We need a flying trolley for theatres: a powered trolley that hangs under a steel beam in the stage roof, runs along it and lifts performers or scenery on two wire ropes. Houses keep asking us for flights that move sideways and up at once, and we'd build about twelve a year. It carries 125 kg in all, shared by both ropes, with 20 m of lift. I want at least 1.6 m/s up and down and 1.5 m/s along the beam, reached within 1.5 s. The ropes should hang at least 0.9 m apart and stay in place as the load goes up.

The beam is a given: rolled H, 350 x 175 x 7 x 11, in 9.7 m lengths. I need at least 5.5 m of travel on one length, end stops included. The first track is straight, but don't rule out bends of 10 m radius. Stay within 1.4 m wide (ropes plumb), 1.6 m below the beam without the hooks, and 600 kg for the trolley. Supply is 400 V three-phase, 6.5 kW. It works indoors above an audience, so it must be quiet.

People hang on this. A failed brake mustn't drop them, a broken wheel axle mustn't bring the trolley down, and a rope needs ten times its load even if it carries everything. An emergency stop on the way up mustn't leave the ropes slack, and we must be able to lower someone without power. Cost matters in the middling way: sound industrial parts, nothing exotic. We have a general fabrication and machine shop with welding and painting, and the usual outside firms for castings, forgings, sheet work, mouldings, plating, electronics and drives.

**Design reasoning**

**What hangs on what**

The payload pulls 125 x 9.81 = 1.23 kN. Each rope also carries a hook weight of about 5 kg, which keeps it taut when empty, and up to 2 kg of its own length. With everything on one rope that makes 1.30 kN. A 5 mm 7 x 19 rope breaks at 17.7 kN, a factor of 13.6.

The second load case is less obvious. If one hook carries the whole payload, 515 mm from the beam's middle, the trolley wants to roll about one row of wheels. That row runs 61.5 mm off centre, because the wheels sit on the bottom flange. I come back to this at the bogies.

**Two storeys, to save travel**

I could put winch and travel drive end to end at one level. The winch with its motor is 0.76 m long, and every metre of trolley costs a metre of travel. Stacked, I get 6.2 m between buffers on the 9.7 m beam; with the winch added behind the tractor it would be 5.45 m, just short. So a narrow tractor frame runs close under the beam, and a wider frame, 1,080 x 1,620 mm, hangs below it on four uprights and carries the winch.

Both frames are S235 hollow section, mostly 100 x 50 x 3, sawn and welded. At twelve a year I want no patterns or press tools. Plates come from the laser, some folded, and most round parts from the lathe.

**Keeping the ropes in place**

Two separate winches would need two sets of brakes and electronics to keep them in step. Instead, two drums share one keyed 30 mm shaft of 42CrMo4 through a hollow-shaft gearbox. The ropes can't simply drop from the drums: 20 m takes 26.4 turns, and at a 6 mm pitch each fall would wander 158 mm. So each rope runs back to a tilted diverter, forward under the frame to a front block, and down. The falls stay 1,030 mm apart.

The rope circle on the drum is 241 mm. With the hooks up, the rope leads up to 74 mm to the side over a run of 1,235 mm, which is 3.4°, and the groove's own slope adds 0.45°. With the hooks down it is up to 86 mm and 4.0°, but there the slope takes 0.45° off. That gives 3.9° at worst, where six-strand rope is allowed 4°. A 160 mm drum would need 40 turns and reach 5.5° before the slope is added. Each drum holds 29.5 turns, so three stay on at the bottom.

Payload, hook weights and ropes together need about 165 N m at the drums. A 3 kW motor through 10:1 gives 190 N m continuously and 380 N m at peak. At 875°/s the rope runs at 1.84 m/s.

**Stopping without dropping or slackening**

The motor brake gives 23 x 10 = 230 N m at the drums. A second brake, 250 N m, sits on the drum shaft itself and doesn't depend on the gearbox. Each holds the load alone, and both have hand releases for lowering someone without power.

Rising hooks must slow at less than 1 g, or the ropes go slack. An emergency stop ramps the hoist down at 4 m/s² before the brakes fall, so it stays well below that. If the mains fail, the brakes have to do it. With 60 kg on the hooks, brake and gravity together give 1.91 + 0.70 = 2.6 kN. The turning parts weigh as 204 kg at the rope, half of it a cast iron flywheel fan on the motor, so the stop is 2.6 kN / 275 kg = 9.5 m/s². Without the flywheel it would be about 15 m/s². So with rising hooks the drum brake waits for the motor brake, but no more than 0.1 s if that one doesn't report.

**Grip on the beam**

Driving the carrying wheels is the obvious choice. At the mass limit, 725 kg with payload, 1 m/s² plus rolling resistance takes about 0.87 kN. Two driven wheels of eight carry 1.8 kN, so they need a friction of 0.49 on painted steel, and the beam's web blocks a cross shaft between them. A rack grips surely but is noisy and has to be aligned along the track. I press a 220 mm rubber tyre up against a slotted steel strip welded under the flange.

The tyre rides on a hinged cradle with a spring under its nose. The spring's rate is 158 N/mm; squeezed 20 mm it gives 3.2 kN, and I estimate 2.95 kN at the tyre after the cradle's weight. The hinge lies only 78 mm below the strip, so a pull of 1.2 kN takes off 1,200 x 78 / 860 = 0.11 kN. Rated pull then needs a friction of 0.42, or 0.30 for the 0.87 kN above.

A 2.2 kW motor with a 10:1 gearbox gives 132 N m at the tyre, or 1.2 kN, at 1.65 m/s. The gearbox sits behind the tyre, between the cradle's plates, which keeps the motor under the middle of the beam. A 12B chain links the two. It pulls 2.55 kN against 29 kN at break. Left open it would be heard, and a broken one could fall on the audience, so it runs in a closed case of 1.5 mm sheet steel on the cradle.

The drum's small chain to the limit switch runs between winch plate and drum, where a closed case can't be slipped on. It drives only the switch, and a tray welded into the lower frame catches it if it breaks.

**Bogies that mustn't let go**

A four-wheel bogie runs at each end, and the frame hangs from it on a swivel pin with a thrust bearing. Over a 10 m bend each turns 6.3°. Guide rollers fixed to the frame 2,200 mm apart couldn't follow.

Now the one-sided load. The payload tips with 1.23 kN x 453 mm = 0.56 kN m. Trolley weight and tyre preload hold back 8.3 kN x 61.5 mm = 0.51 kN m. So wheels alone aren't enough, and each bogie gets four counter rollers 1 mm under the strip. I estimate 390 kg on the worst wheel in this case; the 125 x 50 polyurethane wheels bear 440 kg at this speed. Stopping a sinking payload at 4 m/s² adds roughly 90 kg for a moment, and both brakes at once roughly 170 kg, which reaches the wheels' catalogue load of 550 kg. So they have to be recalculated with the new brakes. Eight lugs reach over the flange, 9 mm clear, and are meant to catch the trolley if an axle breaks. The same load case bends the swivel pins. Even if one 30 mm pin took the whole moment, 1.23 kN x 515 mm = 0.63 kN m, and the whole 9.5 kN of pull, it would see about 250 MPa, so the pins are 42CrMo4.

At the track's ends hydraulic buffers of 200 mm stroke meet the tractor's heads. With 650 kg at full speed and the drive still pushing, that is 1.2 kJ of their 2 kJ, at about 7.5 kN or 1.2 g.

**Power, cables and bought parts**

Festoon loops would bunch at one end and hang near the ropes, so an enclosed conductor rail beside the beam feeds two towed collectors. Motors, gearboxes, brakes, wheels, bearings, chains and switchgear are catalogue parts. The inverters sit in a cabinet on the lower frame, the safety controller in one on the tractor's side. The cables from the cradle leave it near its hinge, where they move least, and pass a clamp below.

**Building and servicing**

The frames are welded in a fixture, each pair of pin ears on a mandrel so the holes stay in line, then painted. The cabinets go onto the bare frame first. The winch is built outward from its gearbox and bolted down; cradle, bogies and blocks follow. The trolley runs onto the beam from its end before the stops are bolted on. The preload is set there with two nuts, the ropes are reeved last, and the hoist is proof-loaded to 125%. Taking off the front stop and the conductor rail's end cap lets the trolley off again.

**Against the brief**

- Payload 125 kg, lift 20 m, hoist 1.84 m/s, travel 1.65 m/s: met by calculation.
- Full speed within 1.5 s: about 1 s along the beam, before rotor inertia; the hoist needs about 215 N m for it, above its rated torque but well under its peak. To be tested.
- Ropes 1,030 mm apart and fixed: met.
- Travel 5.5 m: missed as it stands. There are 6.2 m between the buffers, but each track switch bars travel toward its end from 1.3 m before the buffer, which leaves 3.6 m. Over the flags the controller has to allow a speed that falls with the distance left.
- Width 1,245 mm over the drum brake and shaft end, or 1,290 mm with a brake at both ends; depth 1,387 mm to the rope guides: met.
- Trolley mass about 540 kg without hooks, before the third brake (10 kg), larger flywheel and batteries: an estimate, to be weighed with them. The 600 kg aren't shown until those are sized.
- Rope factor 13.6; either hoist brake holds alone: met by calculation, to be proved on the first unit.
- Broken wheel axle: not shown. The lugs reach over the flange, but they and their M8 screws must be calculated for the shock of a 9 mm drop, then proved on the first unit.
- Lowering without power: missed as it stands. Both hand releases have to be held open at the trolley itself, so someone must be able to reach it in the roof. The right drum's own brake will add a third release, too many for one person to hold. To be tested. Batteries on the trolley and at the radio desk must let the operator open the brakes from the floor in short pulses, with the drum's speed watched.
- Ropes taut on a rising emergency stop: met by calculation, at 4 m/s², but missed if the mains fail. The motor brake then gives 9.5 m/s² against 9.81, which leaves only 3% for friction and brake tolerance. If that brake fails too, the drum brake alone gives 10.1 m/s² and the ropes go slack for a moment. Both to be tested. The flywheel has to grow until any one brake at its top tolerance, with friction, stays under 1 g; its size has to be worked out, and it takes more hoist torque. It also lengthens the stop, which must still end within the free rope kept for overtravel.
- 6.5 kW: 5.2 kW at the shafts is about 6.1 kW drawn, plus 0.35 kW of controls. That leaves no slack, and peak torque on both axes at full speed would take more, so the controller has to limit it. To be measured.
- 10 m bends: missed as it stands. The bogies follow, and the tyre wanders 20 mm but stays on the strip, scrubbing at about 5°. The rear collector's link, though, would have to lean about 30°, more than its rod ends allow, and the laser that measures the place on the track would lose sight of its target. A curved track needs changes to both: a longer link, and a coded tape along the beam with a reader instead of the laser.
- Noise: soft wheels and tyre help, and the travel chain has its case, but the limit switch's chain and the fans run open. To be tested.
- Cost: not costed. Bought parts and shop hours have to be priced.

Some weak spots stay open. Peak pull needs a friction of 0.65, so strip and tyre must stay dry and clean, and the controller has to cap the pull at what they grip. The rope angle is within 0.2° of its limit. If both hoist brakes fall at once, a sinking 60 kg performer feels 2.2 g; I have to ask the buyer what jolt is allowed, and set the brakes' timing to it. The right drum relies on the shared shaft for its braking. That one can't stay: it needs a brake and speed sensor of its own at the right end. This adds 45 mm of width. Another 250 N m, or 2.1 kN on 275 kg, would also add 0.8 g to those 2.2 g if all three brakes fell at once, so their torque and timing have to be worked out together. And the 650 mm of free rope kept for overtravel means the load rings stop 2.4 m below the beam, which the buyer hasn't been asked about yet.

**What comes next**

None of these changes is in the model that follows yet. Steps 1 to 3 hold up its release.

1. Calculate hoist brakes and flywheel as one set, and the wheels' load with them, then draw them.
2. Size the rescue batteries for all three brakes, then fit them.
3. Change what the track switches do, and calculate the lugs.
4. Redesign for bends once a curved track is ordered.

design.py (build123d, millimetres) builds the pieces and their assembly, and ends with product, the parts list, where each made piece names the folder of its shop programs. Its other words: bodies: what moves as one, the first standing still; joins: how the copies of a body hold; joints: a tree, each at 0 in the pose drawn; stops: copies that meet at the end of a range; couples: gears, screws, belts and cables; springs: their two ends; cables: drawn only; order: each copy with the way it comes from, and how far; show: about six seconds of the product at work; stands: false if it is held, hung or bolted down; mounted: what a wall, door or bench holds; carries: the load of its use; yearly: how many are made in a year; spec: the ratings, loads, sizes and flows of such a product; drives: what moves each axis; tools: tool points with their payload. Part 1 of 5:

FILE: design.py
"""Flying trolley for a theatre: a tyre-driven monorail tractor that carries a twin-drum wire rope winch.

x runs across the track, y back along it. Heights count from the lower frame's underside, which hangs LEVEL above the hooks' lowest point as drawn.
"""
import math
from functools import cache

from build123d import *


SIDES = (-1, 1)
X, Y, Z = Vector(1, 0, 0), Vector(0, 1, 0), Vector(0, 0, 1)
UP = (Align.CENTER, Align.CENTER, Align.MIN)
DOWN = (Align.CENTER, Align.CENTER, Align.MAX)
PITCH = {3: 0.5, 4: 0.7, 6: 1.0, 8: 1.25, 10: 1.5, 12: 1.75, 16: 2.0}  # metric coarse threads
CLEAR = {3: 3.4, 4: 4.5, 6: 6.6, 8: 9, 10: 11, 12: 13, 16: 17.5}  # their clearance holes
FLATS = {21: 18, 25: 21, 30: 24}  # a pin's head, and the spanner that holds it


def polar(r, angle):
    return r * math.cos(math.radians(angle)), r * math.sin(math.radians(angle))


def square(side):
    return [(u * side / 2, v * side / 2) for u in SIDES for v in SIDES]


def hole(at, along, d, depth, ream=False):
    """A drilled or reamed hole that runs out into the open."""
    return dict(at=tuple(at), along=tuple(along), d=d, depth=depth, ream=ream)


def tapped(at, along, m, depth, blind=False):
    """A thread M m, depth long; a blind one is drilled three pitches deeper."""
    return dict(at=tuple(at), along=tuple(along), d=m, depth=depth, tap=m, blind=blind)


def both_ends(length, m, depth, spots=((0, 0),)):
    return [tapped((*p, z), way, m, depth, blind=True) for p in spots for z, way in ((0, Z), (length, -Z))]


def drill(holes):
    """Cuts these holes into the part that is being built."""
    for h in holes:
        with Locations(Plane(h["at"], z_dir=h["along"])):
            Cylinder(h["d"] / 2, h["depth"], align=UP, mode=Mode.SUBTRACT)
        if h.get("blind"):
            core, deep = (h["tap"] - PITCH[h["tap"]]) / 2, h["depth"] + 3 * PITCH[h["tap"]]
            with Locations(Plane(h["at"], z_dir=h["along"])):
                Cylinder(core, deep, align=UP, mode=Mode.SUBTRACT)
            with Locations(Plane(h["at"], z_dir=h["along"]).offset(deep)):
                Cone(core, 0, core * math.tan(math.radians(31)), align=UP, mode=Mode.SUBTRACT)


def half_section(outside, inside=None):
    """The sketch that a turned piece is revolved from; outside and inside are (diameter, z), z rising."""
    inside = inside or [(0, outside[0][1]), (0, outside[-1][1])]
    with BuildSketch(Plane.XZ) as section:
        Polygon(*[(d / 2, z) for d, z in outside + inside[::-1]], align=None)
    return section.sketch


def plain(d, length, c=0.5):
    """One diameter with a chamfer at each end; a negative c opens the mouths of a bore."""
    return [(d - 2 * c, 0), (d, abs(c)), (d, length - abs(c)), (d - 2 * c, length)]


def headed(head, thick, shank, grip, m, thread):
    """A pin: its head under z = 0, the shank, a relief and a thread M m."""
    root, relief, end = m - 1.5 * PITCH[m], grip + 2 * PITCH[m], grip + thread
    return [(head - 2, -thick), (head, 1 - thick), (head, 0), (shank, 0), (shank, grip - 1), (shank - 1, grip), (root, grip), (root, relief), (m, relief), (m, end - 1.5), (m - 3, end)]


# ---- Lower frame ----
FRAME_W, FRAME_L = 1080, 1620
TUBE, POST_TUBE, FLAG_TUBE = (50, 100, 3, 6), (45, 75, 3, 6), (50, 50, 3, 6)  # width, depth, wall, corner radius
TUBE_W, TUBE_H = TUBE[:2]
CAP_T, VENT_D, VENT_AT = 3, 5, 100  # closed tubes are vented for welding
SIDE_X = (FRAME_W - TUBE_W) / 2
SPINE_X, TIE_YS = 150, (475, 905)
UPRIGHT_X, UPRIGHT_YS, UPRIGHT_TOP, BRACE_Z = (FRAME_W - POST_TUBE[0]) / 2, (450, 860), 500, 348
CHANNEL = (70, 45, 5)  # back, legs, wall; its top is level with the side rail's
OUTRIGGER_CAP = (POST_TUBE[1], CHANNEL[0], 5)
DOUBLER = (65, 106, 8)  # each outrigger is welded all round to one; it takes up to 0.4 kN m into the rail's top and bottom walls
SLEEVE_D, SLEEVE_L = 16, 20  # threaded sleeves for the winch's feet
SLEEVE, SLEEVE_HOLES = plain(SLEEVE_D, SLEEVE_L, 1.5), [tapped((0, 0, SLEEVE_L), -Z, 10, SLEEVE_L)]  # the chamfer takes a weld that is dressed flush
PAD, PAD_HOLES = (126, 40, 8), 104  # welded pad for the limit switch, coupler, resistor, cable clamp and distance sensor

# ---- Winch ----
DRUM_Y, DRUM_Z, DRUM_X = 195, 230, 341  # with only the hook on it, the rope sags to 5 above the frame
PLATE_R, PLATE_T, PLATE_BEND, INNER_X = 195, 6, 8, 135
FOOT_W, FOOT_WAIST, FOOT_L, FOOT_BOLTS, FOOT_Y = 78, 34, 60, (25, 62), 170
RING_R, RING_STEP, RING_ENDS = 175, 7.5, (-7.5, 187.5)
TIE_ANGLES, KEEPER_ANGLES = (-25, 90, 205), (150, 15)
WINDOW = (98, 50, 128, 76)  # inner edge and its half width, outer corner and its half width
SHAFT_CLEAR, BEARING_BOLTS, BRAKE_BOLTS = 50, 83, 124
CAGE_L = FRAME_W / 2 - INNER_X - 2 * PLATE_T
TIE_BAR, TIE_BAR_HOLES = plain(35, CAGE_L, 1), both_ends(CAGE_L, 12, 24)
KEEPER_SHAFT, KEEPER_SHAFT_HOLES = plain(16, CAGE_L), both_ends(CAGE_L, 8, 16)
KEEPER_L, KEEPER_AXIS, KEEPER_ARM_T = 192, (149, 141), 6  # its arms set the roller 1 off the rope, half the groove's depth, so slack turns stay in; radius and angle
KEEPER_REACH = Vector(polar(*KEEPER_AXIS)) - Vector(polar(RING_R, KEEPER_ANGLES[0]))
KEEPER_ARM_HOLES = [hole((0, 0, KEEPER_ARM_T), -Z, 16.1, KEEPER_ARM_T, ream=True)]
KEEPER, KEEPER_BORE = plain(50, KEEPER_L, 2), plain(16.25, KEEPER_L, -0.5)
COLLAR = (16, 28, 12)  # DIN 705 collar: bore, outside, width
ROPE_D, ROPE_CIRCLE, GROOVE_PITCH, TURNS, PAID_OUT, LIFT = 5, 241, 6, 29.5, 2, 20000  # turns on the drum with the hooks up (three stay on), and those paid out as drawn
BARREL_D, BARREL_BORE, BARREL_L, BARREL_LAND, FIRST_TURN = 240, 220, 222, 8, 38  # the turns that work lie evenly about the diverter; the bare ones take the overtravel
BARREL_ROOT, GROOVE_R = ROPE_CIRCLE - ROPE_D, 2.7  # a round left-hand groove, DIN 15061
LAND_D = BARREL_ROOT - 1  # the groove runs out into a land at each end
BARREL = [(LAND_D, 0), (LAND_D, BARREL_LAND), (BARREL_D, BARREL_LAND), (BARREL_D, BARREL_L - BARREL_LAND), (LAND_D, BARREL_L - BARREL_LAND), (LAND_D, BARREL_L)]
DISC_D, DISC_T, DISC_BORE = 280, 8, 60.2
TAIL_SLOT, CLAMP_R, CLAMP_ANGLES = (124, 28), 90, (72, 105)  # the rope's dead end: slot's radius and angle, clamps
DISC_HOLES = [tapped((*polar(CLAMP_R, a), DISC_T), -Z, 8, DISC_T) for a in CLAMP_ANGLES]
CLAMP, CLAMP_GROOVE, CLAMP_HEEL = (40, 25, 12), (12, ROPE_D + 0.4, ROPE_D), (8, 1.5)  # block; its groove's place, width and depth; the heel's length and height
# Each clamp stands on its heel and on the rope alone: 8 N m on its screw squeezes the rope with 2.9 kN.
SHAFT_D, SHAFT_FIT, KEY_W, KEY_H, KEY_SEAT, KEYWAY_TOP = 30, 29.96, 8, 7, 4, 18.3  # DIN 6885 keys in 30 H7 bores
HUB_IN, HUB_OUT = 20, 25
DRUM_HUB = [(58, -HUB_IN), (60, 1 - HUB_IN), (60, 0), (70, 0), (70, HUB_OUT - 1), (68, HUB_OUT)]
DRUM_HUB_BORE = [(d, z - HUB_IN) for d, z in plain(SHAFT_D, HUB_IN + HUB_OUT, -0.5)]
DRUM_HUB_HOLES = [tapped((0, 35, 16), -Y, 8, 22)]
DRUM_SHAFT_END = 600  # one shaft runs through the gearbox, both drums and the drum brake
DRUM_SHAFT = plain(SHAFT_FIT, 2 * DRUM_SHAFT_END)
DRUM_SHAFT_KEYS = [(DRUM_SHAFT_END + x, length) for x, length in ((0, 100), (-176, 25), (-571, 50), *[(s * x, 32) for s in SIDES for x in (220, 462)])]  # gearbox, sprocket, brake, four hubs

# ---- Gearboxes, motors and brakes ----
RATIO, BOX_W, BOX_D, BOX_REACH, BOX_RECESS, HOLLOW_L = 10, 120, 170, 150, 80, 114
MOTOR_BOLTS, MOTOR_SPIGOT, MOTOR_FLANGE, MOTOR_SHAFT, MOTOR_D, MOTOR_L = 130, 110, 160, 28, 196, 400  # IEC 100 B14
SPACER_L = INNER_X - BOX_W / 2
SPACER = [(78.9, -2.5), (79.9, -2), (79.9, 0), (150, 0), (150, SPACER_L), (49.7, SPACER_L), (49.7, SPACER_L + 3.5), (48.7, SPACER_L + 4)]
SPACER_BORE = [(40, -2.5), (40, SPACER_L + 4)]
SPACER_HOLES = [hole((*p, SPACER_L), -Z, CLEAR[10], SPACER_L) for p in square(BEARING_BOLTS)]
BRAKE_L, BRAKE_D = 100, 170
FLYWHEEL, RELEASE_LEVER = (176, 22), (8, 150, -300)  # the hoist motor's cast iron fan, 0.015 kg m2; a motor brake's hand release: diameter, reach, place
UNIT_SIDE, UNIT_T, UNIT_H, UNIT_MID, UNIT_RING = 108, 14, 31, 18, (39.7, 2.1, 40.2)  # UCF206; its inner ring's outside, from and to
CHAIN_12B = dict(pitch=19.05, roller=12.07, inner=11.68, over=19.5, high=16.1, tooth=11.1)
CHAIN_06B = dict(pitch=9.525, roller=6.35, inner=5.72, over=11, high=8.2, tooth=5.3)
# The travel chain runs in a closed case on the cradle, the limit chain over a tray that catches it if it breaks.
LIMIT_TEETH, LIMIT_LINKS, LIMIT_ANGLE, LIMIT_CHAIN_X, LIMIT_X = (25, 15), 48, 190, -165, -70
TRAVEL_TEETH, TRAVEL_LINKS, TRAVEL_CHAIN_X = (17, 17), 46, -126  # the rated torque pulls 2.55 kN: 29 MPa in the joints, an eleventh of the breaking load


def pitch_radius(chain, teeth):
    return chain["pitch"] / 2 / math.sin(math.pi / teeth)


def chain_run(chain, teeth, links):
    """The distance between the sprockets, and the angle of the straight runs, at which the chain closes."""
    step, apart = pitch_radius(chain, teeth[0]) - pitch_radius(chain, teeth[1]), links * chain["pitch"] / 4
    for _ in range(20):
        slant = math.asin(step / apart)
        apart = (links - sum(teeth) / 2 - (teeth[0] - teeth[1]) * slant / math.pi) * chain["pitch"] / 2 / math.cos(slant)
    return apart, math.degrees(slant)


def chain_pins(chain, teeth, links):
    """The pins, clockwise from the top of the first sprocket; and the angle of one roller on each sprocket."""
    (apart, slant), (r1, r2) = chain_run(chain, teeth, links), [pitch_radius(chain, n) for n in teeth]
    run, wrap, pins = apart * math.cos(math.radians(slant)) / chain["pitch"], teeth[1] * (0.5 - slant / 180), []
    for s in range(links):
        if s < run:
            pins.append(Vector(polar(r1, 90 - slant)) + Vector(polar(s * chain["pitch"], -slant)))
        elif s < run + wrap:
            pins.append(X * apart + Vector(polar(r2, 90 - slant - (s - run) * 360 / teeth[1])))
        elif s < 2 * run + wrap:
            pins.append(X * apart + Vector(polar(r2, slant - 90)) - Vector(polar((s - run - wrap) * chain["pitch"], slant)))
        else:
            pins.append(Vector(polar(r1, slant - 90 - (s - 2 * run - wrap) * 360 / teeth[0])))
    return pins, (90 - slant, 90 - slant - (math.ceil(run) - run) * 360 / teeth[1])


LIMIT_APART = chain_run(CHAIN_06B, LIMIT_TEETH, LIMIT_LINKS)[0]
LIMIT_Y, LIMIT_Z = DRUM_Y + polar(LIMIT_APART, LIMIT_ANGLE)[0], DRUM_Z + polar(LIMIT_APART, LIMIT_ANGLE)[1]
LIMIT_BASE = (LIMIT_X, TUBE_W / 2, TUBE_H + PAD[2])

# ---- Track ----
FLANGE_Z, BEAM = 880, (175, 350, 7, 11, 13)  # JIS G 3192 H-beam: width, depth, web, flange, root radius
TRACK_Y, TRACK_L = -2350, 9000  # one length of the track, with its conductor rail in one piece
BEAM_OVER = 350  # the beam runs on past grip strip and rail, for the end stops
BEAM_Y, BEAM_L = TRACK_Y - BEAM_OVER, TRACK_L + 2 * BEAM_OVER
STRIP, STRIP_SLOT, STRIP_ANGLE, STRIP_PITCH, STRIP_ROWS = (170, 1125, 2), (52, 7), 25, 20, (-54, 0, 54)
RAIL_X, RAIL_Z, RAIL = -335, 1070, (50, 75, 3, 12)  # width, height, wall, slot
CONDUCTOR, CONDUCTOR_ZS, SET_BACK = (2, 12), (26, 52), 50  # the bars end this far inside the rail's capped end
RAIL_FLUTE, RAIL_FLUTE_ZS = (1, 4), (14, 39, 64)  # grooves along the housing's sides: depth, width
HANGER_YS, JOINT_YS = [207 + 1250 * k for k in range(-2, 6)], (620, 4620)
HANGER_ANGLE, HANGER_L, HANGER_OVER, HANGER_GAUGE = (40, 4), 450, 30, 22
AERIAL, GROMMET = (24, 14), (10, 14, 19, 15, 2)  # the radiating cable's hole in each hanger arm, up and in from the end; its grommet's bore, waist, rim, bead and lips
STOP_PLATE, STOP_LAND, STOP_BOLTS = (170, 290, 15), 15, [(s * 45, y) for s in SIDES for y in (-120, 85)]  # each end stop hangs under the flange
STOP_FACE, STOP_RIB, STOP_RIB_X, STOP_RIB_TOE = (170, 415, 15), (245, 400, 8), 70, 30
BUFFER_STROKE, BUFFER_OUT, BUFFER_BODY, BUFFER_FLANGE, BUFFER_BOLTS = 200, 290, (65, 280, 50), (105, 15), 80  # its body: diameter, length behind and before the stop's face
BUFFER_ROD, BUFFER_CAP = 30, (110, 40)
# A buffer meets the head's top and bottom plates, near the height of the centre of mass. 650 kg at 1.65 m/s with the drive still pushing is 1.2 kJ: 7.5 kN, 1.2 g.
REFLECTOR, REFLECTOR_Z, REFLECTOR_SCREWS, RANGER_AT = (300, 120, 4), 640, 40, (-110, 150)  # the laser's target on the rear stop; its sensor's place on the rear head
STOP_FACE_Z = FLANGE_Z - STOP_PLATE[2] - STOP_FACE[1] / 2
STOP_HOLES = [tapped((s * REFLECTOR_SCREWS, REFLECTOR_Z - STOP_FACE_Z, STOP_FACE[2]), -Z, 6, STOP_FACE[2]) for s in SIDES]
FLAG_ZS, BRAKING = (1110, 1050), 1300  # each end has its own flag and switch, which meet this far before the buffer; a stop by the brake from full speed takes 1070
FLAG_L = BRAKING + BUFFER_STROKE + 50  # the switch stays on its flag to the end of the buffer's stroke

# ---- Tractor frame ----
HEAD, HEAD_R, HEAD_PLATE_T, BAND_T = (640, 180, 100), 15, 5, 4
TRACTOR_Z, TRACTOR_L, PIVOT_IN = 470, 2000, 100
TRACTOR_TOP, RAIL_TUBE_X = TRACTOR_Z + HEAD[2], (HEAD[0] - TUBE_W) / 2
HUB_Z, HUB_L, RING_D, RING_T, HUB_SEAT = 435, 145, 140, 8, 70
THRUST, THRUST_DEEP, PIVOT_BUSH = (30, 52, 16), 32, (30, 38, 30)  # 51206 and its bushes
HEAD_HUB = [(76, 0), (80, 2), (80, TRACTOR_Z - RING_T - HUB_Z), (HUB_SEAT, TRACTOR_Z - RING_T - HUB_Z), (HUB_SEAT, HUB_L - 1), (HUB_SEAT - 2, HUB_L)]
HEAD_HUB_BORE = [(54, 0), (52, 1), (52, THRUST_DEEP), (39, THRUST_DEEP), (38, THRUST_DEEP + 0.5), (38, HUB_L - 0.5), (39, HUB_L)]
ROD_Y, ROD_LUG, ROD_Z, ROD_L = 55, (50, 120, 15), 360, 245
SPRING, SPRING_Z = dict(wire=9, outer=45, active_coils=9, free_length=149, fitted_length=129), 415
# The spring gives 3.2 kN, and the tyre 2.95 kN at rest; driving takes 0.11 kN off that. The rated pull needs a friction of 0.42, the peak 0.65.
SPRING_SEAT = [(43, -5), (45, -4), (45, 0), (26.5, 0), (26.5, 5), (24.5, 6)]
SPRING_SEAT_BORE = [(16.5, -5), (16.5, 6)]

# ---- Bogies ----
BOGIE_X, BOGIE_T, BAR_Z, SPREAD_Y = 91.5, 10, 822, 62
COUNTER, COUNTER_GAP = (20, 47, 25, 37), 1  # NATR 20 counter rollers on the spreader bars' ends: bore, outside, width, side washers; they keep the roll within 0.5 degrees
SPREAD_Z = FLANGE_Z - STRIP[2] - COUNTER_GAP - COUNTER[1] / 2
WHEEL_D, WHEEL_W, WHEEL_HUB, WHEEL_BORE, WHEEL_Y = 125, 50, 50, 15, 64  # a front wheel runs under 230 kg, or 390 with the whole payload on one hook, and bears 440 at this speed
WHEEL_Z = FLANGE_Z + BEAM[3] + WHEEL_D / 2
GUIDE, GUIDE_Y, GUIDE_BLOCK, BLOCK_Z = (56, 45), 106, (30, 45, 56), 918  # 1 of play a side; where the flange is rolled wide, the fitter adds shims under the blocks
GUIDE_X, GUIDE_SCREWS, LUG_SCREWS, SHIM_L, GUIDE_SLEEVE_L = BOGIE_X + BOGIE_T + GUIDE_BLOCK[0] / 2, 18, 13, 5, 25
BLOCK_MID, BOGIE_END = BLOCK_Z + GUIDE_BLOCK[1] / 2, GUIDE_Y + GUIDE_BLOCK[2] / 2
BOGIE_OUTLINE = [(30, 792), (88, 818), (88, 858), (76, 866), (76, BLOCK_Z), (BOGIE_END, BLOCK_Z), (BOGIE_END, 968), (90, 968), (78, 976)]  # one half
BRACKET_SCREWS, BRACKET_Z, BRACKET_T, SENSOR_Y = 12, 955, 4, -95
SWITCH_D, SWITCH_PITCH, SWITCH_NOSE, SWITCH_NUT = 30, 1.5, 43, (36, 5)  # a track switch passes its flag at 5, +-3 with the bogie's play and roll; its nuts' flats and height
BOGIE_HOLES = [tapped((s * GUIDE_Y + t * GUIDE_SCREWS, BLOCK_MID, BOGIE_T), -Z, 8, BOGIE_T) for s in SIDES for t in SIDES] + [tapped((s * BRACKET_SCREWS, BRACKET_Z, BOGIE_T), -Z, 8, BOGIE_T) for s in SIDES]
BOGIE_HOLES += [hole((s * WHEEL_Y, WHEEL_Z, BOGIE_T), -Z, WHEEL_BORE, BOGIE_T, ream=True) for s in SIDES]
GUIDE_BLOCK_HOLES = [tapped((0, -GUIDE_BLOCK[1] / 2, GUIDE_BLOCK[2] / 2), Y, 12, 28, blind=True)]
GUIDE_BLOCK_HOLES += [hole((-GUIDE_BLOCK[0] / 2, 0, GUIDE_BLOCK[2] / 2 + s * GUIDE_SCREWS), X, CLEAR[8], GUIDE_BLOCK[0]) for s in SIDES]
GUIDE_BLOCK_HOLES += [tapped((0, s * LUG_SCREWS, GUIDE_BLOCK[2]), -Z, 8, 13, blind=True) for s in SIDES]
LUG_X, LUG_Z, LUG_T = 40, 900, 8  # anti-drop lugs reach over the flange
CROSS_BAR, CROSS_BAR_HOLES, BAR_FLAT = plain(50, 2 * BOGIE_X, 1), both_ends(2 * BOGIE_X, 16, 32), (17, 60)  # the flat's height and length
JOURNAL_L = COUNTER[2] + 0.2
SPREAD_END = [(COUNTER[0] - 1, 0), (COUNTER[0] - 0.03, 0.5), (COUNTER[0] - 0.03, JOURNAL_L), (COUNTER[3], JOURNAL_L), (45, JOURNAL_L + 4)]
SPREAD_BAR, SPREAD_BAR_HOLES = SPREAD_END + [(d, 2 * BOGIE_X - z) for d, z in SPREAD_END[::-1]], both_ends(2 * BOGIE_X, 12, 24)
POST_Z, POST_BOLT_ZS = HUB_Z + HUB_L + 1, (700, 735, 770)
POST_L = BAR_Z - BAR_FLAT[0] - POST_Z
POST, POST_BORE = [(68, 0), (70, 1), (70, POST_L - 15), (46, POST_L)], [(30, 0), (30, POST_L)]
POST_HOLES = [hole((0, -35, z - POST_Z), Y, 10.5, 70) for z in POST_BOLT_ZS]
PIN_Z, PIN_L = HUB_Z + THRUST_DEEP - THRUST[2], 339
SWIVEL_PIN = [(44, -12), (46, -11), (46, 0), (29.96, 0), (29.96, 135), (29.7, 136), (29.7, PIN_L - 1), (27.7, PIN_L)]
SWIVEL_PIN_HOLES = [hole((0, -15, z - PIN_Z), Y, 10.5, 30) for z in POST_BOLT_ZS]
SHIM, SHIM_BORE = plain(20, SHIM_L, 0.3), plain(12.2, SHIM_L, -0.3)
WHEEL_SHIM, WHEEL_SHIM_BORE = SHIM, plain(WHEEL_BORE + 0.25, SHIM_L, -0.3)
WHEEL_AXLE = headed(21, 8, WHEEL_BORE - 0.03, WHEEL_HUB + SHIM_L + BOGIE_T - 1, 12, 21)
GUIDE_SLEEVE, GUIDE_SLEEVE_BORE = plain(20, GUIDE_SLEEVE_L), plain(12.2, GUIDE_SLEEVE_L, -0.3)

# ---- Tyre and its cradle ----
TYRE_D, TYRE_W, RIM_D, TYRE_Y, TREAD_BLOCKS = 220, 85, 160, 105, 36
TYRE_FIT, BUSH_FIT = 0.15, 0.06  # the tyre's steel band and the bronze bushes are sold this much tight
TYRE_SEAT = RIM_D + 8  # the rubber is bonded to the band's outside; the band is ordered to 0.05 in its bore, and the rim turned to 0.02
SQUASH = 0.3  # under its preload the tread gives about 2
TYRE_Z = FLANGE_Z - STRIP[2] - TYRE_D / 2 + SQUASH
CRADLE_T, CRADLE_PIVOT, TRAVEL_Z = 10, (965, 800), 660  # the pivot lies close under the flange, so that the pull hardly changes the tyre's pressure
RAIL_TIE_Y, CRADLE_POST_TOP = 1000, 835  # two posts on the rail tie carry it
TAKE_UP = 5  # the gearbox slides back in slots to tighten the chain
TRAVEL_APART = chain_run(CHAIN_12B, TRAVEL_TEETH, TRAVEL_LINKS)[0]
TRAVEL_ANGLE = math.degrees(math.asin((TRAVEL_Z - TYRE_Z) / TRAVEL_APART))
TRAVEL_Y = TYRE_Y + polar(TRAVEL_APART, TRAVEL_ANGLE)[0]
CRADLE_OUTLINE = [(18, 465), (440, 465), (470, 600), (470, 750), (990, 772), (990, 828), (45, 828), (45, 607), (18, 580)]
CRADLE_WINDOWS = [(105, 520), (330, 520), (285, 650), (200, 690), (105, 680)], [(190, 785), (240, 730), (400, 730), (400, 785)]
CRADLE_BUSH, CRADLE_HOLES = (20, 24, 16, 28, 2), [hole((*CRADLE_PIVOT, CRADLE_T), -Z, 24, CRADLE_T, ream=True)]
CHAIN_CASE, CASE_PILLARS, CASE_SPOTS = (TRAVEL_APART + 140, 140, 71), (40, 70), (90, 160)  # the travel chain's cover; standoffs under the case's back and under its cover, and their distances from the tyre's axle, inside the chain's loop
CASE_HOLES = [(s - TRAVEL_APART / 2, 0) for s in CASE_SPOTS]
CRADLE_HOLES += [tapped((TYRE_Y + polar(s, TRAVEL_ANGLE)[0], TYRE_Z + polar(s, TRAVEL_ANGLE)[1], CRADLE_T), -Z, 6, CRADLE_T) for s in CASE_SPOTS]
NOSE, NOSE_BOLTS = (70, 20), 23
NOSE_Z = SPRING_Z + SPRING["fitted_length"] + NOSE[1] / 2
NOSE_HOLES = both_ends(BOX_W, 10, 18, [(s * NOSE_BOLTS, 0) for s in SIDES]) + [hole((0, -NOSE[1] / 2, BOX_W / 2), Y, 23, NOSE[1])]
EAR_T, EAR_PLAY = 10, 0.5
EAR_HOLES, CRADLE_EAR_HOLES = [[hole((0, 0, EAR_T), -Z, d, EAR_T, ream=True)] for d in (16.2, 20.2)]  # reamed first; each pair of ears is welded on a mandrel
CRADLE_EAR_X = BOX_W / 2 + CRADLE_T + CRADLE_BUSH[4] + EAR_PLAY
CRADLE_GRIP = 2 * (CRADLE_EAR_X + EAR_T) + EAR_PLAY  # the shank runs through both ears, and the nut seats on its end
CRADLE_PIN = headed(30, 8, 19.96, CRADLE_GRIP, 16, 24)
RIM_HUB = 15
RIM = [(RIM_D + 8, -TYRE_W / 2 - 4), (RIM_D + 8, -TYRE_W / 2), (RIM_D, -TYRE_W / 2), (RIM_D, TYRE_W / 2 - 1), (RIM_D - 2, TYRE_W / 2), (56, TYRE_W / 2), (56, TYRE_W / 2 + RIM_HUB - 1), (54, TYRE_W / 2 + RIM_HUB)]
RIM_BORE = [(70, RIM[0][1]), (70, -28), (SHAFT_D + 1, -28), (SHAFT_D, -27.5), (SHAFT_D, RIM[-1][1] - 0.5), (SHAFT_D + 1, RIM[-1][1])]
RIM_HOLES = [tapped((0, 28, TYRE_W / 2 + 8), -Y, 8, 15)]
SPROCKET_L, TRAVEL_SPROCKET_L = 28, 55
SPROCKET_END, TRAVEL_KEY = TRAVEL_CHAIN_X - TRAVEL_SPROCKET_L + 4, (27, 45)  # the key bears 79 MPa at the rated torque
TYRE_SHAFT, TYRE_SHAFT_KEYS = plain(SHAFT_FIT, 115 - SPROCKET_END, 1), [TRAVEL_KEY, (5 - SPROCKET_END, 50)]
OUT_SHOULDER = (TRAVEL_CHAIN_X + CHAIN_12B["tooth"] / 2 - SPROCKET_END, -HOLLOW_L / 2 - SPROCKET_END)
OUT_L = OUT_SHOULDER[1] + HOLLOW_L - 1
OUT_SHAFT = [(28, 0), (SHAFT_FIT, 1), (SHAFT_FIT, OUT_SHOULDER[0]), (38, OUT_SHOULDER[0]), (38, OUT_SHOULDER[1]), (SHAFT_FIT, OUT_SHOULDER[1]), (SHAFT_FIT, OUT_L - 1), (28, OUT_L)]
OUT_SHAFT_KEYS, OUT_SHAFT_HOLES = [TRAVEL_KEY, (-SPROCKET_END, 50)], [tapped((0, 0, OUT_L), -Z, 10, 22, blind=True)]
END_WASHER, END_WASHER_BORE = plain(42, 4), plain(CLEAR[10], 4, -0.3)

# ---- Pulley blocks and hooks ----
BLOCK_Y, BLOCK_PIVOT_Z, DIVERTER, SHEAVE_DROP = 445, -35, (315, 1430, 140), 117
SHEAVE_CIRCLE, SHEAVE_D, SHEAVE_W, SHEAVE_GROOVE, SHEAVE_FLANK = 160, 177, 24, GROOVE_R, 25  # the rim runs 1.5 from the keepers beside it, so a slack rope stays in its groove
ENTRY_Z = BLOCK_PIVOT_Z - SHEAVE_DROP + SHEAVE_CIRCLE / 2
DIVERTER_TILT = math.degrees(math.atan2(SIDE_X - DIVERTER[0], DIVERTER[2] - ENTRY_Z))  # its plane meets the front block
BALL_BEARING, CIRCLIP = (20, 47, 14, 28.6), (49.5, 1.85, 1.75)  # 6204 and its DIN 472 ring: groove, its width, thickness
SHEAVE = plain(SHEAVE_D, SHEAVE_W, 1)
SHEAVE_SEAT = 46.98  # 47 N7, as the outer ring turns
SHEAVE_BORE = [(41, 0), (41, 5), (SHEAVE_SEAT, 5), (SHEAVE_SEAT, 19), (CIRCLIP[0], 19), (CIRCLIP[0], 19 + CIRCLIP[1]), (SHEAVE_SEAT, 19 + CIRCLIP[1]), (SHEAVE_SEAT, SHEAVE_W - 0.5), (48, SHEAVE_W)]
CHEEK_T, CHEEK_GAP, BLOCK_HEAD_L = 5, 30, 100
CHEEK_OUT = CHEEK_GAP / 2 + CHEEK_T
CHEEK_OUTLINE = [(57, -104), (110, 0), (BLOCK_HEAD_L / 2, 86), (BLOCK_HEAD_L / 2, SHEAVE_DROP + 10)]  # one half
PIN_ARM = (34, 45, 14, 5)  # the arm that clocks a load pin to the ropes' pull: its screw's radius and angle, width, thickness
CHEEK_BOLTS = [(-96, 0), (96, 0), (-40, -94), (40, -94)]
CHEEK_HOLES = [hole((0, 0, CHEEK_T), -Z, 20, CHEEK_T, ream=True), tapped((*polar(*PIN_ARM[:2]), CHEEK_T), -Z, 6, CHEEK_T)]
REST_D, REST_L, REST_DOWN, DIVERTER_LIFT = 12, 137, 20, 3.5  # a diverter lies at its tilt on a bar through its ears, this far down its cheek, and can be lifted to the side tube


def under_diverter(down, under):
    """A point of a diverter's ear: so far from the pin down the tilted block, and so far under its middle plane."""
    return tuple(Vector(polar(down, DIVERTER_TILT - 90)) - Vector(polar(under, DIVERTER_TILT)))[:2]


REST_AT = under_diverter(REST_DOWN, CHEEK_OUT + REST_D / 2)
EAR_CORNER, EAR_HEEL, EAR_TOE = (21, 28), 45, 18  # a diverter's ear: its upper corner; heel and toe lie this far under the block's middle plane, clear of the rope
RIB, RIB_T = [(20, 0), (76, 0), (76, 4), (28, 14), (20, 14)], 4
BLOCK_BUSH, BLOCK_HEAD_HOLES = (16, 22, 16, 28, 3), [hole((0, 0, 0), Z, 22, BLOCK_HEAD_L, ream=True)]
BLOCK_EAR_Y = BLOCK_HEAD_L / 2 + BLOCK_BUSH[4] + EAR_PLAY
BLOCK_GRIP = 2 * (BLOCK_EAR_Y + EAR_T) + EAR_PLAY  # the nut seats on the pin, and doesn't bend the ears
BLOCK_PIN = headed(25, 6, 15.96, BLOCK_GRIP, 12, 20)
WEB, WEB_Z = (100, 2 * BLOCK_EAR_Y, 6), 84  # it ties a diverter's ears against the pull of both rope runs
SHEAVE_PIN = headed(30, 6, 19.99, 2 * CHEEK_OUT - 0.5, 16, 24)
RACE_SPACER_L = (CHEEK_GAP - BALL_BEARING[2]) / 2
RACE_SPACER, RACE_SPACER_BORE = plain(28, RACE_SPACER_L, 0.3), plain(20.2, RACE_SPACER_L, -0.3)
KEEP_SPACER, KEEP_SPACER_BORE = plain(12, CHEEK_GAP, 0.3), plain(6.6, CHEEK_GAP, -0.3)
GUIDE_T, GUIDE_TUBE, GUIDE_TUBE_Y, GUIDE_DROP = 4, (30, 2.5, 270), -222, 340
GUIDE_OUTLINE = [(61, -78), (-61, -78), (-56, -300), (-205, -306), (-205, -325), (45, -325), (56, -310)]
GUIDE_WINDOW = [(33, -106), (-33, -106), (-28, -298), (28, -298)]
WEIGHT_L, STUD_L, HOOK_RING, OVERTRAVEL = 180, 80, (84, 26, 6.5), 650  # hook weights, swivel hooks and the free rope over their highest working place
HOOK_TOP = BLOCK_PIVOT_Z - SHEAVE_DROP - GUIDE_DROP - GUIDE_TUBE[0] / 2 - OVERTRAVEL - STUD_L
# The overtravel contact opens 100 (+-30) above HOOK_TOP. At the full 1.84 m/s the hook rises 185 more until the brake bites and 180 while it does: 155 are left.
HOOK_Z = HOOK_TOP - PAID_OUT * math.pi * ROPE_CIRCLE
LEVEL = WEIGHT_L + sum(HOOK_RING) - HOOK_Z
WEIGHT = [(40, 0), (70, 15), (70, WEIGHT_L - 30), (30, WEIGHT_L)]
WEIGHT_HOLES = both_ends(WEIGHT_L, 12, 26)
FALL_Y = BLOCK_Y - SHEAVE_CIRCLE / 2

# ---- Collectors and tow arms ----
ARM_D, ARM_WALL, ARM_R, ARM_BEND, ARM_FOOT, ARM_TOP, ARM_OFFSET = 33.7, 3.2, 70, 60, 55, 1046, 146  # the arms pass 15 under the rail's clips
ARM_PLATE, ARM_PLATE_YS, ARM_BOLTS, ARM_ON_PLATE = (110, 70, 8), (40, 800), (36, -18), 16
ARM_L, TOW_Z, LINK_L, LINK_T, EYE_Y, EYE_T = ARM_TOP - TRACTOR_TOP - ARM_PLATE[2], 1028, 115, 12, 85, 4
ARM_SLANT = (ARM_OFFSET - 2 * ARM_R * (1 - math.cos(math.radians(ARM_BEND)))) / math.sin(math.radians(ARM_BEND))
ARM_RISE = ARM_L - ARM_FOOT - 2 * ARM_R * math.sin(math.radians(ARM_BEND)) - ARM_SLANT * math.cos(math.radians(ARM_BEND))
ARM_HOLES, TOW_POST_HOLES = [[hole((-ARM_D / 2, y, ARM_L - ARM_TOP + TOW_Z), X, CLEAR[8], ARM_D)] for y in (-ARM_OFFSET, 0)]
COUPLER_Y, RESISTOR_Y = 410, 780

DRIVE, CONTROL = BOXES = 0, 1
CABINET_W, CABINET_LS, CABINET_HS = 350, (470, 330), (150, 120)
SHEET_T, SHEET_R, LID_LIP, LID_PLAY, CHASSIS_T, BEARER_T = 1.5, 1.5, 20, 0.3, 5, 8  # the folded corners are closed with sealant
TRAYS = [(CABINET_W, long, high) for long, high in zip(CABINET_LS, CABINET_HS)]
LID_TRAYS = [(CABINET_W + 2 * (SHEET_T + LID_PLAY), long + 2 * (SHEET_T + LID_PLAY), LID_LIP) for long in CABINET_LS]
CONTROL_Y, CONTROL_Z, DRIVE_Y = 1120, 565, 1220
PILLARS, PILLAR_LS = [[(u * SPINE_X, v * (long / 2 - 30)) for u in SIDES for v in SIDES] for long in CABINET_LS], [high - 5 for high in CABINET_HS]
CHASSIS, BEARERS = [(CABINET_W - 30, long - 30, CHASSIS_T) for long in CABINET_LS], [(40, long - 20, BEARER_T) for long in CABINET_LS]
GLAND_XS, GLAND_Z, GLAND_HOLE, BUTTON_AT, BUTTON_HOLE = [38 * (k - 3.5) for k in range(8)], 35, 20.4, (-55, 80), 22.4
# Air comes in beside the glands, which is from below in the control cabinet, and the fans blow it out at the rear; neither roof has a slot.
VENT_PITCH, VENT_SLOT, VENT_Z, INLET_Z = 12, (58, 8), 60, 58
VENTS, INLETS = [[VENT_PITCH * (k - (n - 1) / 2) for k in range(n)] for n in (6, 24)]
INLET_LS = [high - LID_LIP - 6 - INLET_Z for high in CABINET_HS]
EARTH_FLOOR, EARTH_WALL, EARTH_LID, ANTENNA_Z, EARTH_LUG = (SPINE_X, 0), (-55, 80), (SPINE_X, 60), 85, (18, 2)  # the lug's reach and thickness
FAN, FAN_AT = (80, 25, 71.5), 75  # side, depth, screws; its place along the wall
FAN_WALLS = [Plane((s * FAN_AT, CABINET_LS[DRIVE] / 2, VENT_Z), X, -Y) for s in SIDES], [Plane((-CABINET_W / 2, FAN_AT, VENT_Z), Y, X)]
DECK = SHEET_T + CHASSIS_T
DEVICES = {"Terminal rail": (266, 30, 45), "Inverter": (120, 150, 95), "Breaker": (54, 60, 58), "Contactor": (45, 60, 58),
           "Power supply": (215, 115, 30), "Controller": (100, 90, 65), "Hold-up module": (45, 100, 75), "Brake relay": (45, 90, 55)}
DEVICE_EAR, DEVICE_EAR_T = 7, 3.5
# Each inverter has 65 of free air before it, 88 to its own fan behind it, and 50 over its terminals.
DRIVE_LAYOUT = [("Terminal rail", 0, -182), ("Breaker", -75, -125), ("Contactor", 15, -125), ("Contactor", 95, -125), ("Inverter", -FAN_AT, 45), ("Inverter", FAN_AT, 45)]
CONTROL_LAYOUT = [("Terminal rail", 0, -112), ("Controller", 78, -40), ("Power supply", -35, 70), ("Hold-up module", 124, 70), ("Brake relay", -123, -40)]
LAYOUTS = DRIVE_LAYOUT, CONTROL_LAYOUT
BOARD, BOARD_AT, BOARD_HOLES, BOARD_LIFT = (100, 70, 1.6), (-36, -40), [(u * 45, v * 30) for u in SIDES for v in SIDES], 10
BOARD_R, BOARD_TERMINALS = 2, [(-25, 28.5), (20, 28.5), (-25, -28.5), (0, -28.5), (25, -28.5)]  # supply, control, three brakes


def device_screws(layout):
    return [(x + s * (DEVICES[name][0] / 2 + DEVICE_EAR), y) for name, x, y in layout for s in SIDES]


DRIVE_CHASSIS_HOLES, CONTROL_CHASSIS_HOLES = [[tapped((*p, CHASSIS_T), -Z, 4, CHASSIS_T) for p in device_screws(layout)] for layout in LAYOUTS]
CONTROL_CHASSIS_HOLES += [tapped((BOARD_AT[0] + x, BOARD_AT[1] + y, CHASSIS_T), -Z, 3, CHASSIS_T) for x, y in BOARD_HOLES]
BEARER_HOLES = [[tapped((0, y, BEARER_T), -Z, 6, BEARER_T) for x, y in (*pillars[:2], EARTH_FLOOR)] for pillars in PILLARS]
PAD_TAPS = [tapped((s * PAD_HOLES / 2, 0, PAD[2]), -Z, 6, PAD[2]) for s in SIDES]
ROD_LUG_HOLES = [tapped((0, ROD_LUG[1] / 2 - 25, ROD_LUG[2]), -Z, 16, ROD_LUG[2])]
FOOT_HOLES = [hole((s * FOOT_Y, TUBE_H - DRUM_Z, z), Y, CLEAR[10], PLATE_T) for s in SIDES for z in FOOT_BOLTS]
HANGER_HOLES = [hole((HANGER_GAUGE, 0, HANGER_OVER), Y, CLEAR[10], HANGER_ANGLE[1]), hole((0, *AERIAL), X, GROMMET[1], HANGER_ANGLE[1])]

# ---- Cutting list of the hollow sections: section, length, places of the sleeve holes along the top ----
FOOT_XS = [s * x for s in SIDES for b in FOOT_BOLTS for x in (FRAME_W / 2 - b, INNER_X + b)]
END_L, CROSS_L = FRAME_W - 2 * CAP_T, FRAME_W - 2 * TUBE_W
SPINE_Y = DRUM_Y + FOOT_Y + TUBE_W / 2
CATCH_TRAY, CATCH_AT = (150, SPINE_Y - 2 * TUBE_W, 40), (-185, 10)  # it fills the gap between front and cross tube under the limit chain; its place across and up
CUTS = {
    "front tube": (TUBE, END_L, [END_L / 2 + x for x in FOOT_XS]),
    "rear tube": (TUBE, END_L, []),
    "side tube": (TUBE, FRAME_L - 2 * TUBE_W, [DRUM_Y + FOOT_Y - TUBE_W]),
    "cross tube": (TUBE, CROSS_L, [CROSS_L / 2 + x for x in FOOT_XS if abs(x) < CROSS_L / 2]),
    "spine": (TUBE, FRAME_L - TUBE_W - SPINE_Y, []),
    "short tie": (TUBE, SIDE_X - SPINE_X - TUBE_W, []),
    "upright": (POST_TUBE, UPRIGHT_TOP - TUBE_H - CAP_T, []),
    "brace": (POST_TUBE, UPRIGHT_YS[1] - UPRIGHT_YS[0] - POST_TUBE[1], []),
    "side rail": (TUBE, TRACTOR_L, []),
    "rail tie": (POST_TUBE, HEAD[0] - 2 * TUBE_W, []),
    "cradle post": (POST_TUBE, CRADLE_POST_TOP - CAP_T - TRACTOR_Z - POST_TUBE[0], []),
    "flag": (FLAG_TUBE, FLAG_L, []),
}
OUTRIGGER_L = (FRAME_W - HEAD[0]) / 2 - DOUBLER[2] - OUTRIGGER_CAP[2]


def tube_holes(name):
    (w, h, wall, r), length, sleeves = CUTS[name]
    return [hole((0, h / 2, z), -Y, SLEEVE_D + 0.25, wall) for z in sleeves] + [hole((0, h / 2, VENT_AT), -Y, VENT_D, wall)] * (name != "flag")


def hollow_section(name):
    (w, h, wall, r), length, _ = CUTS[name]
    with BuildPart() as tube:
        with BuildSketch():
            RectangleRounded(w, h, r)
            RectangleRounded(w - 2 * wall, h - 2 * wall, r - wall, mode=Mode.SUBTRACT)
        extrude(amount=length)
        drill(tube_holes(name))
    return tube.part


def turned(outside, inside=None, holes=()):
    with BuildPart() as piece:
        revolve(half_section(outside, inside), Axis.Z)
        drill(holes)
    return piece.part


def pin(profile):
    """A headed pin with two spanner flats."""
    (head, _), thick = profile[1], -profile[0][1]
    with BuildPart() as piece:
        revolve(half_section(profile), Axis.Z)
        with GridLocations(0, FLATS[head] + head, 1, 2):
            Box(head, head, thick, align=DOWN, mode=Mode.SUBTRACT)
    return piece.part


def plate(size, radius, holes=(), cut=()):
    """A rectangle from the laser, with drilled holes and cut ones (x, y, diameter)."""
    with BuildPart() as piece:
        with BuildSketch():
            RectangleRounded(size[0], size[1], radius)
            for x, y, d in cut:
                with Locations((x, y)):
                    Circle(d / 2, mode=Mode.SUBTRACT)
        extrude(amount=size[2])
        drill(holes)
    return piece.part


def rounded(points, radius):
    with BuildSketch() as outline:
        Polygon(*points, align=None)
        fillet(outline.vertices(), radius)
    return outline.sketch


def mirrored(half):
    return half + [(-x, y) for x, y in half[::-1]]


def key_seats(keys, diameter=SHAFT_D):
    """Closed seats for keys (middle, length) along the +x side of a shaft."""
    with BuildSketch(Plane.YZ.offset(diameter / 2 - KEY_SEAT)) as seats:
        for z, length in keys:
            with Locations((0, z)):
                SlotOverall(length, KEY_W, rotation=90)
    return seats.sketch


def keyway(top=KEYWAY_TOP):
    """Broaches a keyway along the +x side of the bore of the part that is being built."""
    Box(top, KEY_W, 400, align=(Align.MIN, Align.CENTER, Align.CENTER), mode=Mode.SUBTRACT)


def keyed_shaft(outside, keys, holes=()):
    with BuildPart() as shaft:
        revolve(half_section(outside), Axis.Z)
        extrude(key_seats(keys), amount=KEY_SEAT + 1, mode=Mode.SUBTRACT)
        drill(holes)
    return shaft.part


def angle_bar(leg, wall, length, holes):
    with BuildPart() as bar:
        with BuildSketch():
            Polygon((0, 0), (leg, 0), (leg, wall), (wall, wall), (wall, leg), (0, leg), align=None)
        extrude(amount=length)
        drill(holes)
    return bar.part


def bend_section(plane, thick, radius, leg):
    """A right-angle bend and its leg: it leaves the plane's origin along x and turns up y."""
    with BuildSketch(plane) as section:
        with Locations((0, radius + thick)):
            Circle(radius + thick)
            Circle(radius, mode=Mode.SUBTRACT)
        Rectangle(radius + thick, radius + thick, align=(Align.MIN, Align.MIN), mode=Mode.INTERSECT)
        with Locations((radius, radius + thick)):
            Rectangle(thick, leg - radius - thick, align=(Align.MIN, Align.MIN))
    return section.sketch


def ear(outline, holes=EAR_HOLES):
    """A lug that carries a pin at its origin."""
    with BuildPart() as lug:
        extrude(outline, amount=EAR_T)
        drill(holes)
    return lug.part


def ear_outline(radius, root):
    with BuildSketch() as outline:
        Polygon(*root, align=None)
        fillet(outline.vertices().sort_by_distance((0, 0, 0))[:2], radius)
    return outline.sketch


def tray(size):
    """A sheet with four sides folded up."""
    w, h = [v - 2 * (SHEET_T + SHEET_R) for v in size[:2]]
    with BuildPart() as folded:
        Box(w, h, SHEET_T, align=UP)
        for way, reach, long in ((X, w, h), (-X, w, h), (Y, h, w), (-Y, h, w)):
            extrude(bend_section(Plane(way * reach / 2, way, way.cross(Z)), SHEET_T, SHEET_R, size[2]), amount=long / 2, both=True)
    return folded.part


# ---- Made pieces: frames ----
def make_front_tube():
    return hollow_section("front tube")


def make_rear_tube():
    return hollow_section("rear tube")


def make_side_tube():
    return hollow_section("side tube")


def make_cross_tube():
    return hollow_section("cross tube")


def make_spine():
    return hollow_section("spine")


def make_short_tie():
    return hollow_section("short tie")


def make_catch_tray():
    return tray(CATCH_TRAY)


def make_upright():
    return hollow_section("upright")


def make_brace():
    return hollow_section("brace")


def make_side_rail():
    return hollow_section("side rail")


def make_rail_tie():
    return hollow_section("rail tie")


def make_cradle_post():
    return hollow_section("cradle post")


def make_flag():
    return hollow_section("flag")


def make_tube_cap():
    return plate((TUBE_W, TUBE_H, CAP_T), TUBE[3])


def make_upright_cap():
    return plate((*POST_TUBE[:2], CAP_T), POST_TUBE[3])


def make_foot_sleeve():
    return turned(SLEEVE, holes=SLEEVE_HOLES)


def make_outrigger():
    back, legs, wall = CHANNEL
    with BuildPart() as channel:
        with BuildSketch():
            Rectangle(back, legs, align=(Align.CENTER, Align.MIN))
            with Locations((0, wall)):
                Rectangle(back - 2 * wall, legs, align=(Align.CENTER, Align.MIN), mode=Mode.SUBTRACT)
        extrude(amount=OUTRIGGER_L)
    return channel.part


def make_outrigger_cap():
    return plate(OUTRIGGER_CAP, 1)


def make_doubler():
    return plate(DOUBLER, 4)


def make_pad():
    return plate(PAD, 4, PAD_TAPS)


def make_drive_bearer():
    return plate(BEARERS[DRIVE], 4, BEARER_HOLES[DRIVE])


def make_control_bearer():
    return plate(BEARERS[CONTROL], 4, BEARER_HOLES[CONTROL])


def make_head_plate():
    with BuildPart() as sheet:
        with BuildSketch() as outline:
            with Locations((0, PIVOT_IN)):
                Rectangle(HEAD[0], HEAD[1], align=(Align.CENTER, Align.MAX))
            fillet(outline.vertices().group_by(Axis.Y)[0], HEAD_R)
            Circle(HUB_SEAT / 2 + 0.15, mode=Mode.SUBTRACT)
            with Locations((HEAD[0] / 4, PIVOT_IN - 20)):
                Circle(VENT_D / 2, mode=Mode.SUBTRACT)
        extrude(amount=HEAD_PLATE_T)
    return sheet.part


def make_head_band():
    high = HEAD[2] - 2 * HEAD_PLATE_T
    with BuildPart() as band:
        Box(HEAD[0] - 2 * HEAD_R, high, BAND_T, align=UP)
        for s in SIDES:
            extrude(bend_section(Plane((s * (HEAD[0] / 2 - HEAD_R), 0, 0), X * s, -Y * s), BAND_T, HEAD_R - BAND_T, HEAD[1]), amount=high / 2, both=True)
    return band.part


def make_head_back():
    return plate((HEAD[0] - 2 * BAND_T - 1.5, HEAD[2] - 2 * HEAD_PLATE_T, BAND_T), 1)


def make_head_hub():
    return turned(HEAD_HUB, HEAD_HUB_BORE)


def make_hub_ring():
    with BuildPart() as ring:
        with BuildSketch():
            Circle(RING_D / 2)
            Circle(HUB_SEAT / 2 + 0.15, mode=Mode.SUBTRACT)
        extrude(amount=RING_T)
    return ring.part


def make_rod_lug():
    return plate(ROD_LUG, 10, ROD_LUG_HOLES)


def make_cradle_ear():
    reach = RAIL_TIE_Y - CRADLE_PIVOT[0]
    return ear(ear_outline(18, [(-22, -20), (reach, -20), (reach, 20), (-22, 20)]), CRADLE_EAR_HOLES)


def make_block_ear():
    return ear(ear_outline(17, [(-18, -18), (18, -18), (18, -BLOCK_PIVOT_Z), (-18, -BLOCK_PIVOT_Z)]))


def make_diverter_web():
    return plate(WEB, 1)


def make_diverter_ear():
    reach, top = DIVERTER[0] - SPINE_X - TUBE_W / 2, TUBE_H - DIVERTER[2]
    heel, toe = [under_diverter(REST_DOWN + REST_D + 1, under) for under in (EAR_HEEL, EAR_TOE)]
    with BuildSketch() as outline:
        add(ear_outline(16, [heel, toe, EAR_CORNER, (-reach, top - 8), (-reach, top - 90)]))
        with Locations(REST_AT):
            Circle(REST_D / 2 + 0.1, mode=Mode.SUBTRACT)
    return ear(outline.sketch)


def make_diverter_rest():
    with BuildPart() as bar:
        Cylinder(REST_D / 2, REST_L, align=UP)
    return bar.part


# ---- Made pieces: track ----
def make_grip_strip():
    with BuildPart() as strip:
        Box(*STRIP, align=UP)
        with Locations([(x, 0) for x in STRIP_ROWS]):
            with GridLocations(0, STRIP_PITCH, 1, STRIP[1] // STRIP_PITCH - 2):
                Box(*STRIP_SLOT, 3 * STRIP[2], rotation=(0, 0, STRIP_ANGLE), mode=Mode.SUBTRACT)
    return strip.part


def make_hanger_arm():
    return angle_bar(*HANGER_ANGLE, HANGER_L, HANGER_HOLES)


def make_stop_plate():
    return plate(STOP_PLATE, 8, cut=[(*p, CLEAR[12]) for p in STOP_BOLTS])


def make_end_stop():
    axis = TRACTOR_Z + HEAD[2] / 2 - STOP_FACE_Z
    return plate(STOP_FACE, 2, STOP_HOLES, [(0, axis, BUFFER_BODY[0] + 1)] + [(u, axis + v, CLEAR[10]) for u, v in square(BUFFER_BOLTS)])


def make_stop_rib():
    long, high, thick = STOP_RIB
    with BuildPart() as rib:
        with BuildSketch():
            Polygon((0, -12), (0, -high), (STOP_RIB_TOE, -high), (long, -STOP_RIB_TOE), (long, 0), (12, 0), align=None)  # the corner clears a weld
        extrude(amount=thick)
    return rib.part


# ---- Made pieces: bogies ----
def make_bogie_plate():
    with BuildPart() as side:
        with BuildSketch():
            add(rounded(mirrored(BOGIE_OUTLINE), 5))
            with Locations((0, BAR_Z)):
                Circle(CLEAR[16] / 2, mode=Mode.SUBTRACT)
            with Locations([(s * SPREAD_Y, SPREAD_Z) for s in SIDES]):
                Circle(CLEAR[12] / 2, mode=Mode.SUBTRACT)
        extrude(amount=BOGIE_T)
        drill(BOGIE_HOLES)
    return side.part

def make_cross_bar():
    with BuildPart() as bar:
        revolve(half_section(CROSS_BAR), Axis.Z)
        with Locations((BAR_FLAT[0], 0, BOGIE_X)):
            Box(20, 60, BAR_FLAT[1], align=(Align.MIN, Align.CENTER, Align.CENTER), mode=Mode.SUBTRACT)  # the post's seat
        drill(CROSS_BAR_HOLES)
    return bar.part


def make_spreader_bar():
    return turned(SPREAD_BAR, holes=SPREAD_BAR_HOLES)


def make_post():
    return turned(POST, POST_BORE, POST_HOLES)


def make_swivel_pin():
    return turned(SWIVEL_PIN, holes=SWIVEL_PIN_HOLES)


def make_guide_block():
    with BuildPart() as block:
        Box(*GUIDE_BLOCK, align=UP)
        drill(GUIDE_BLOCK_HOLES)
    return block.part


def make_drop_lug():
    outer, top = GUIDE_X + GUIDE_BLOCK[0] / 2, BLOCK_Z + GUIDE_BLOCK[1]
    with BuildPart() as lug:
        with BuildSketch():
            add(rounded([(LUG_X, LUG_Z), (BOGIE_X - 8, LUG_Z), (BOGIE_X + 10, BLOCK_Z - 3), (outer, BLOCK_Z - 3), (outer, top + 3), (LUG_X, top + 3)], 5))
            with Locations([(GUIDE_X, BLOCK_MID + s * LUG_SCREWS) for s in SIDES]):
                Circle(CLEAR[8] / 2, mode=Mode.SUBTRACT)
        extrude(amount=LUG_T)
    return lug.part


def make_axle_spacer():
    return turned(SHIM, SHIM_BORE)


def make_wheel_spacer():
    return turned(WHEEL_SHIM, WHEEL_SHIM_BORE)


def make_wheel_axle():
    return pin(WHEEL_AXLE)


def make_guide_sleeve():
    return turned(GUIDE_SLEEVE, GUIDE_SLEEVE_BORE)


def make_switch_bracket():
    foot, knee, top = BRACKET_Z - 11, 974, FLAG_ZS[0] + 32
    with BuildPart() as bracket:
        with BuildSketch():
            add(rounded([(24, foot), (24, knee + 30), (SENSOR_Y + 20, knee + 30), (SENSOR_Y + 20, top), (SENSOR_Y - 20, top), (SENSOR_Y - 20, knee), (-24, knee), (-24, foot)], 6))
            with Locations([(s * BRACKET_SCREWS, BRACKET_Z) for s in SIDES]):
                Circle(CLEAR[8] / 2, mode=Mode.SUBTRACT)
            with Locations((SENSOR_Y, sum(FLAG_ZS) / 2)):
                SlotOverall(100, SWITCH_D + 0.4, rotation=90, mode=Mode.SUBTRACT)  # the switches are set up and down in it
        extrude(amount=BRACKET_T)
    return bracket.part


# ---- Made pieces: travel drive ----
def make_cradle_plate():
    with BuildPart() as side:
        with BuildSketch():
            add(rounded(CRADLE_OUTLINE, 20))
            add([rounded(window, 15) for window in CRADLE_WINDOWS], mode=Mode.SUBTRACT)
            with Locations((TYRE_Y, TYRE_Z), (TRAVEL_Y, TRAVEL_Z)):
                Circle(SHAFT_CLEAR / 2, mode=Mode.SUBTRACT)
            with Locations([(TYRE_Y + u, TYRE_Z + v) for u, v in square(BEARING_BOLTS)]):
                Circle(CLEAR[10] / 2, mode=Mode.SUBTRACT)
            with Locations([Vector(TRAVEL_Y + u, TRAVEL_Z + v) + Vector(polar(TAKE_UP / 2, TRAVEL_ANGLE)) for u, v in square(BEARING_BOLTS)]):
                SlotCenterToCenter(TAKE_UP, CLEAR[10], rotation=TRAVEL_ANGLE, mode=Mode.SUBTRACT)
            with Locations([(ROD_Y + s * NOSE_BOLTS, NOSE_Z) for s in SIDES]):
                Circle(CLEAR[10] / 2, mode=Mode.SUBTRACT)
        extrude(amount=CRADLE_T)
        drill(CRADLE_HOLES)
    return side.part


def make_cradle_nose():
    with BuildPart() as nose:
        Box(*NOSE, BOX_W, align=UP)
        drill(NOSE_HOLES)
    return nose.part


def make_cradle_pin():
    return pin(CRADLE_PIN)


def make_preload_spring():
    with BuildPart() as spring:
        Cylinder(SPRING["outer"] / 2, SPRING["fitted_length"], align=UP)
        Cylinder(SPRING["outer"] / 2 - SPRING["wire"], SPRING["fitted_length"], align=UP, mode=Mode.SUBTRACT)
    return spring.part


def make_spring_seat():
    return turned(SPRING_SEAT, SPRING_SEAT_BORE)


def make_rim():
    with BuildPart() as rim:
        revolve(half_section(RIM, RIM_BORE), Axis.Z)
        keyway()
        drill(RIM_HOLES)
    return rim.part


def make_tyre_shaft():
    return keyed_shaft(TYRE_SHAFT, TYRE_SHAFT_KEYS)


def make_output_shaft():
    return keyed_shaft(OUT_SHAFT, OUT_SHAFT_KEYS, OUT_SHAFT_HOLES)


def make_end_washer():
    return turned(END_WASHER, END_WASHER_BORE)


def make_chain_case_back():
    return plate((*CHAIN_CASE[:2], SHEET_T), 3, cut=[(s * TRAVEL_APART / 2, 0, SHAFT_CLEAR) for s in SIDES] + [(*p, CLEAR[6]) for p in CASE_HOLES])


def make_chain_case_cover():
    with BuildPart() as cover:
        add(tray(CHAIN_CASE))
        drill([hole((*p, 0), Z, CLEAR[6], SHEET_T) for p in CASE_HOLES])
    return cover.part
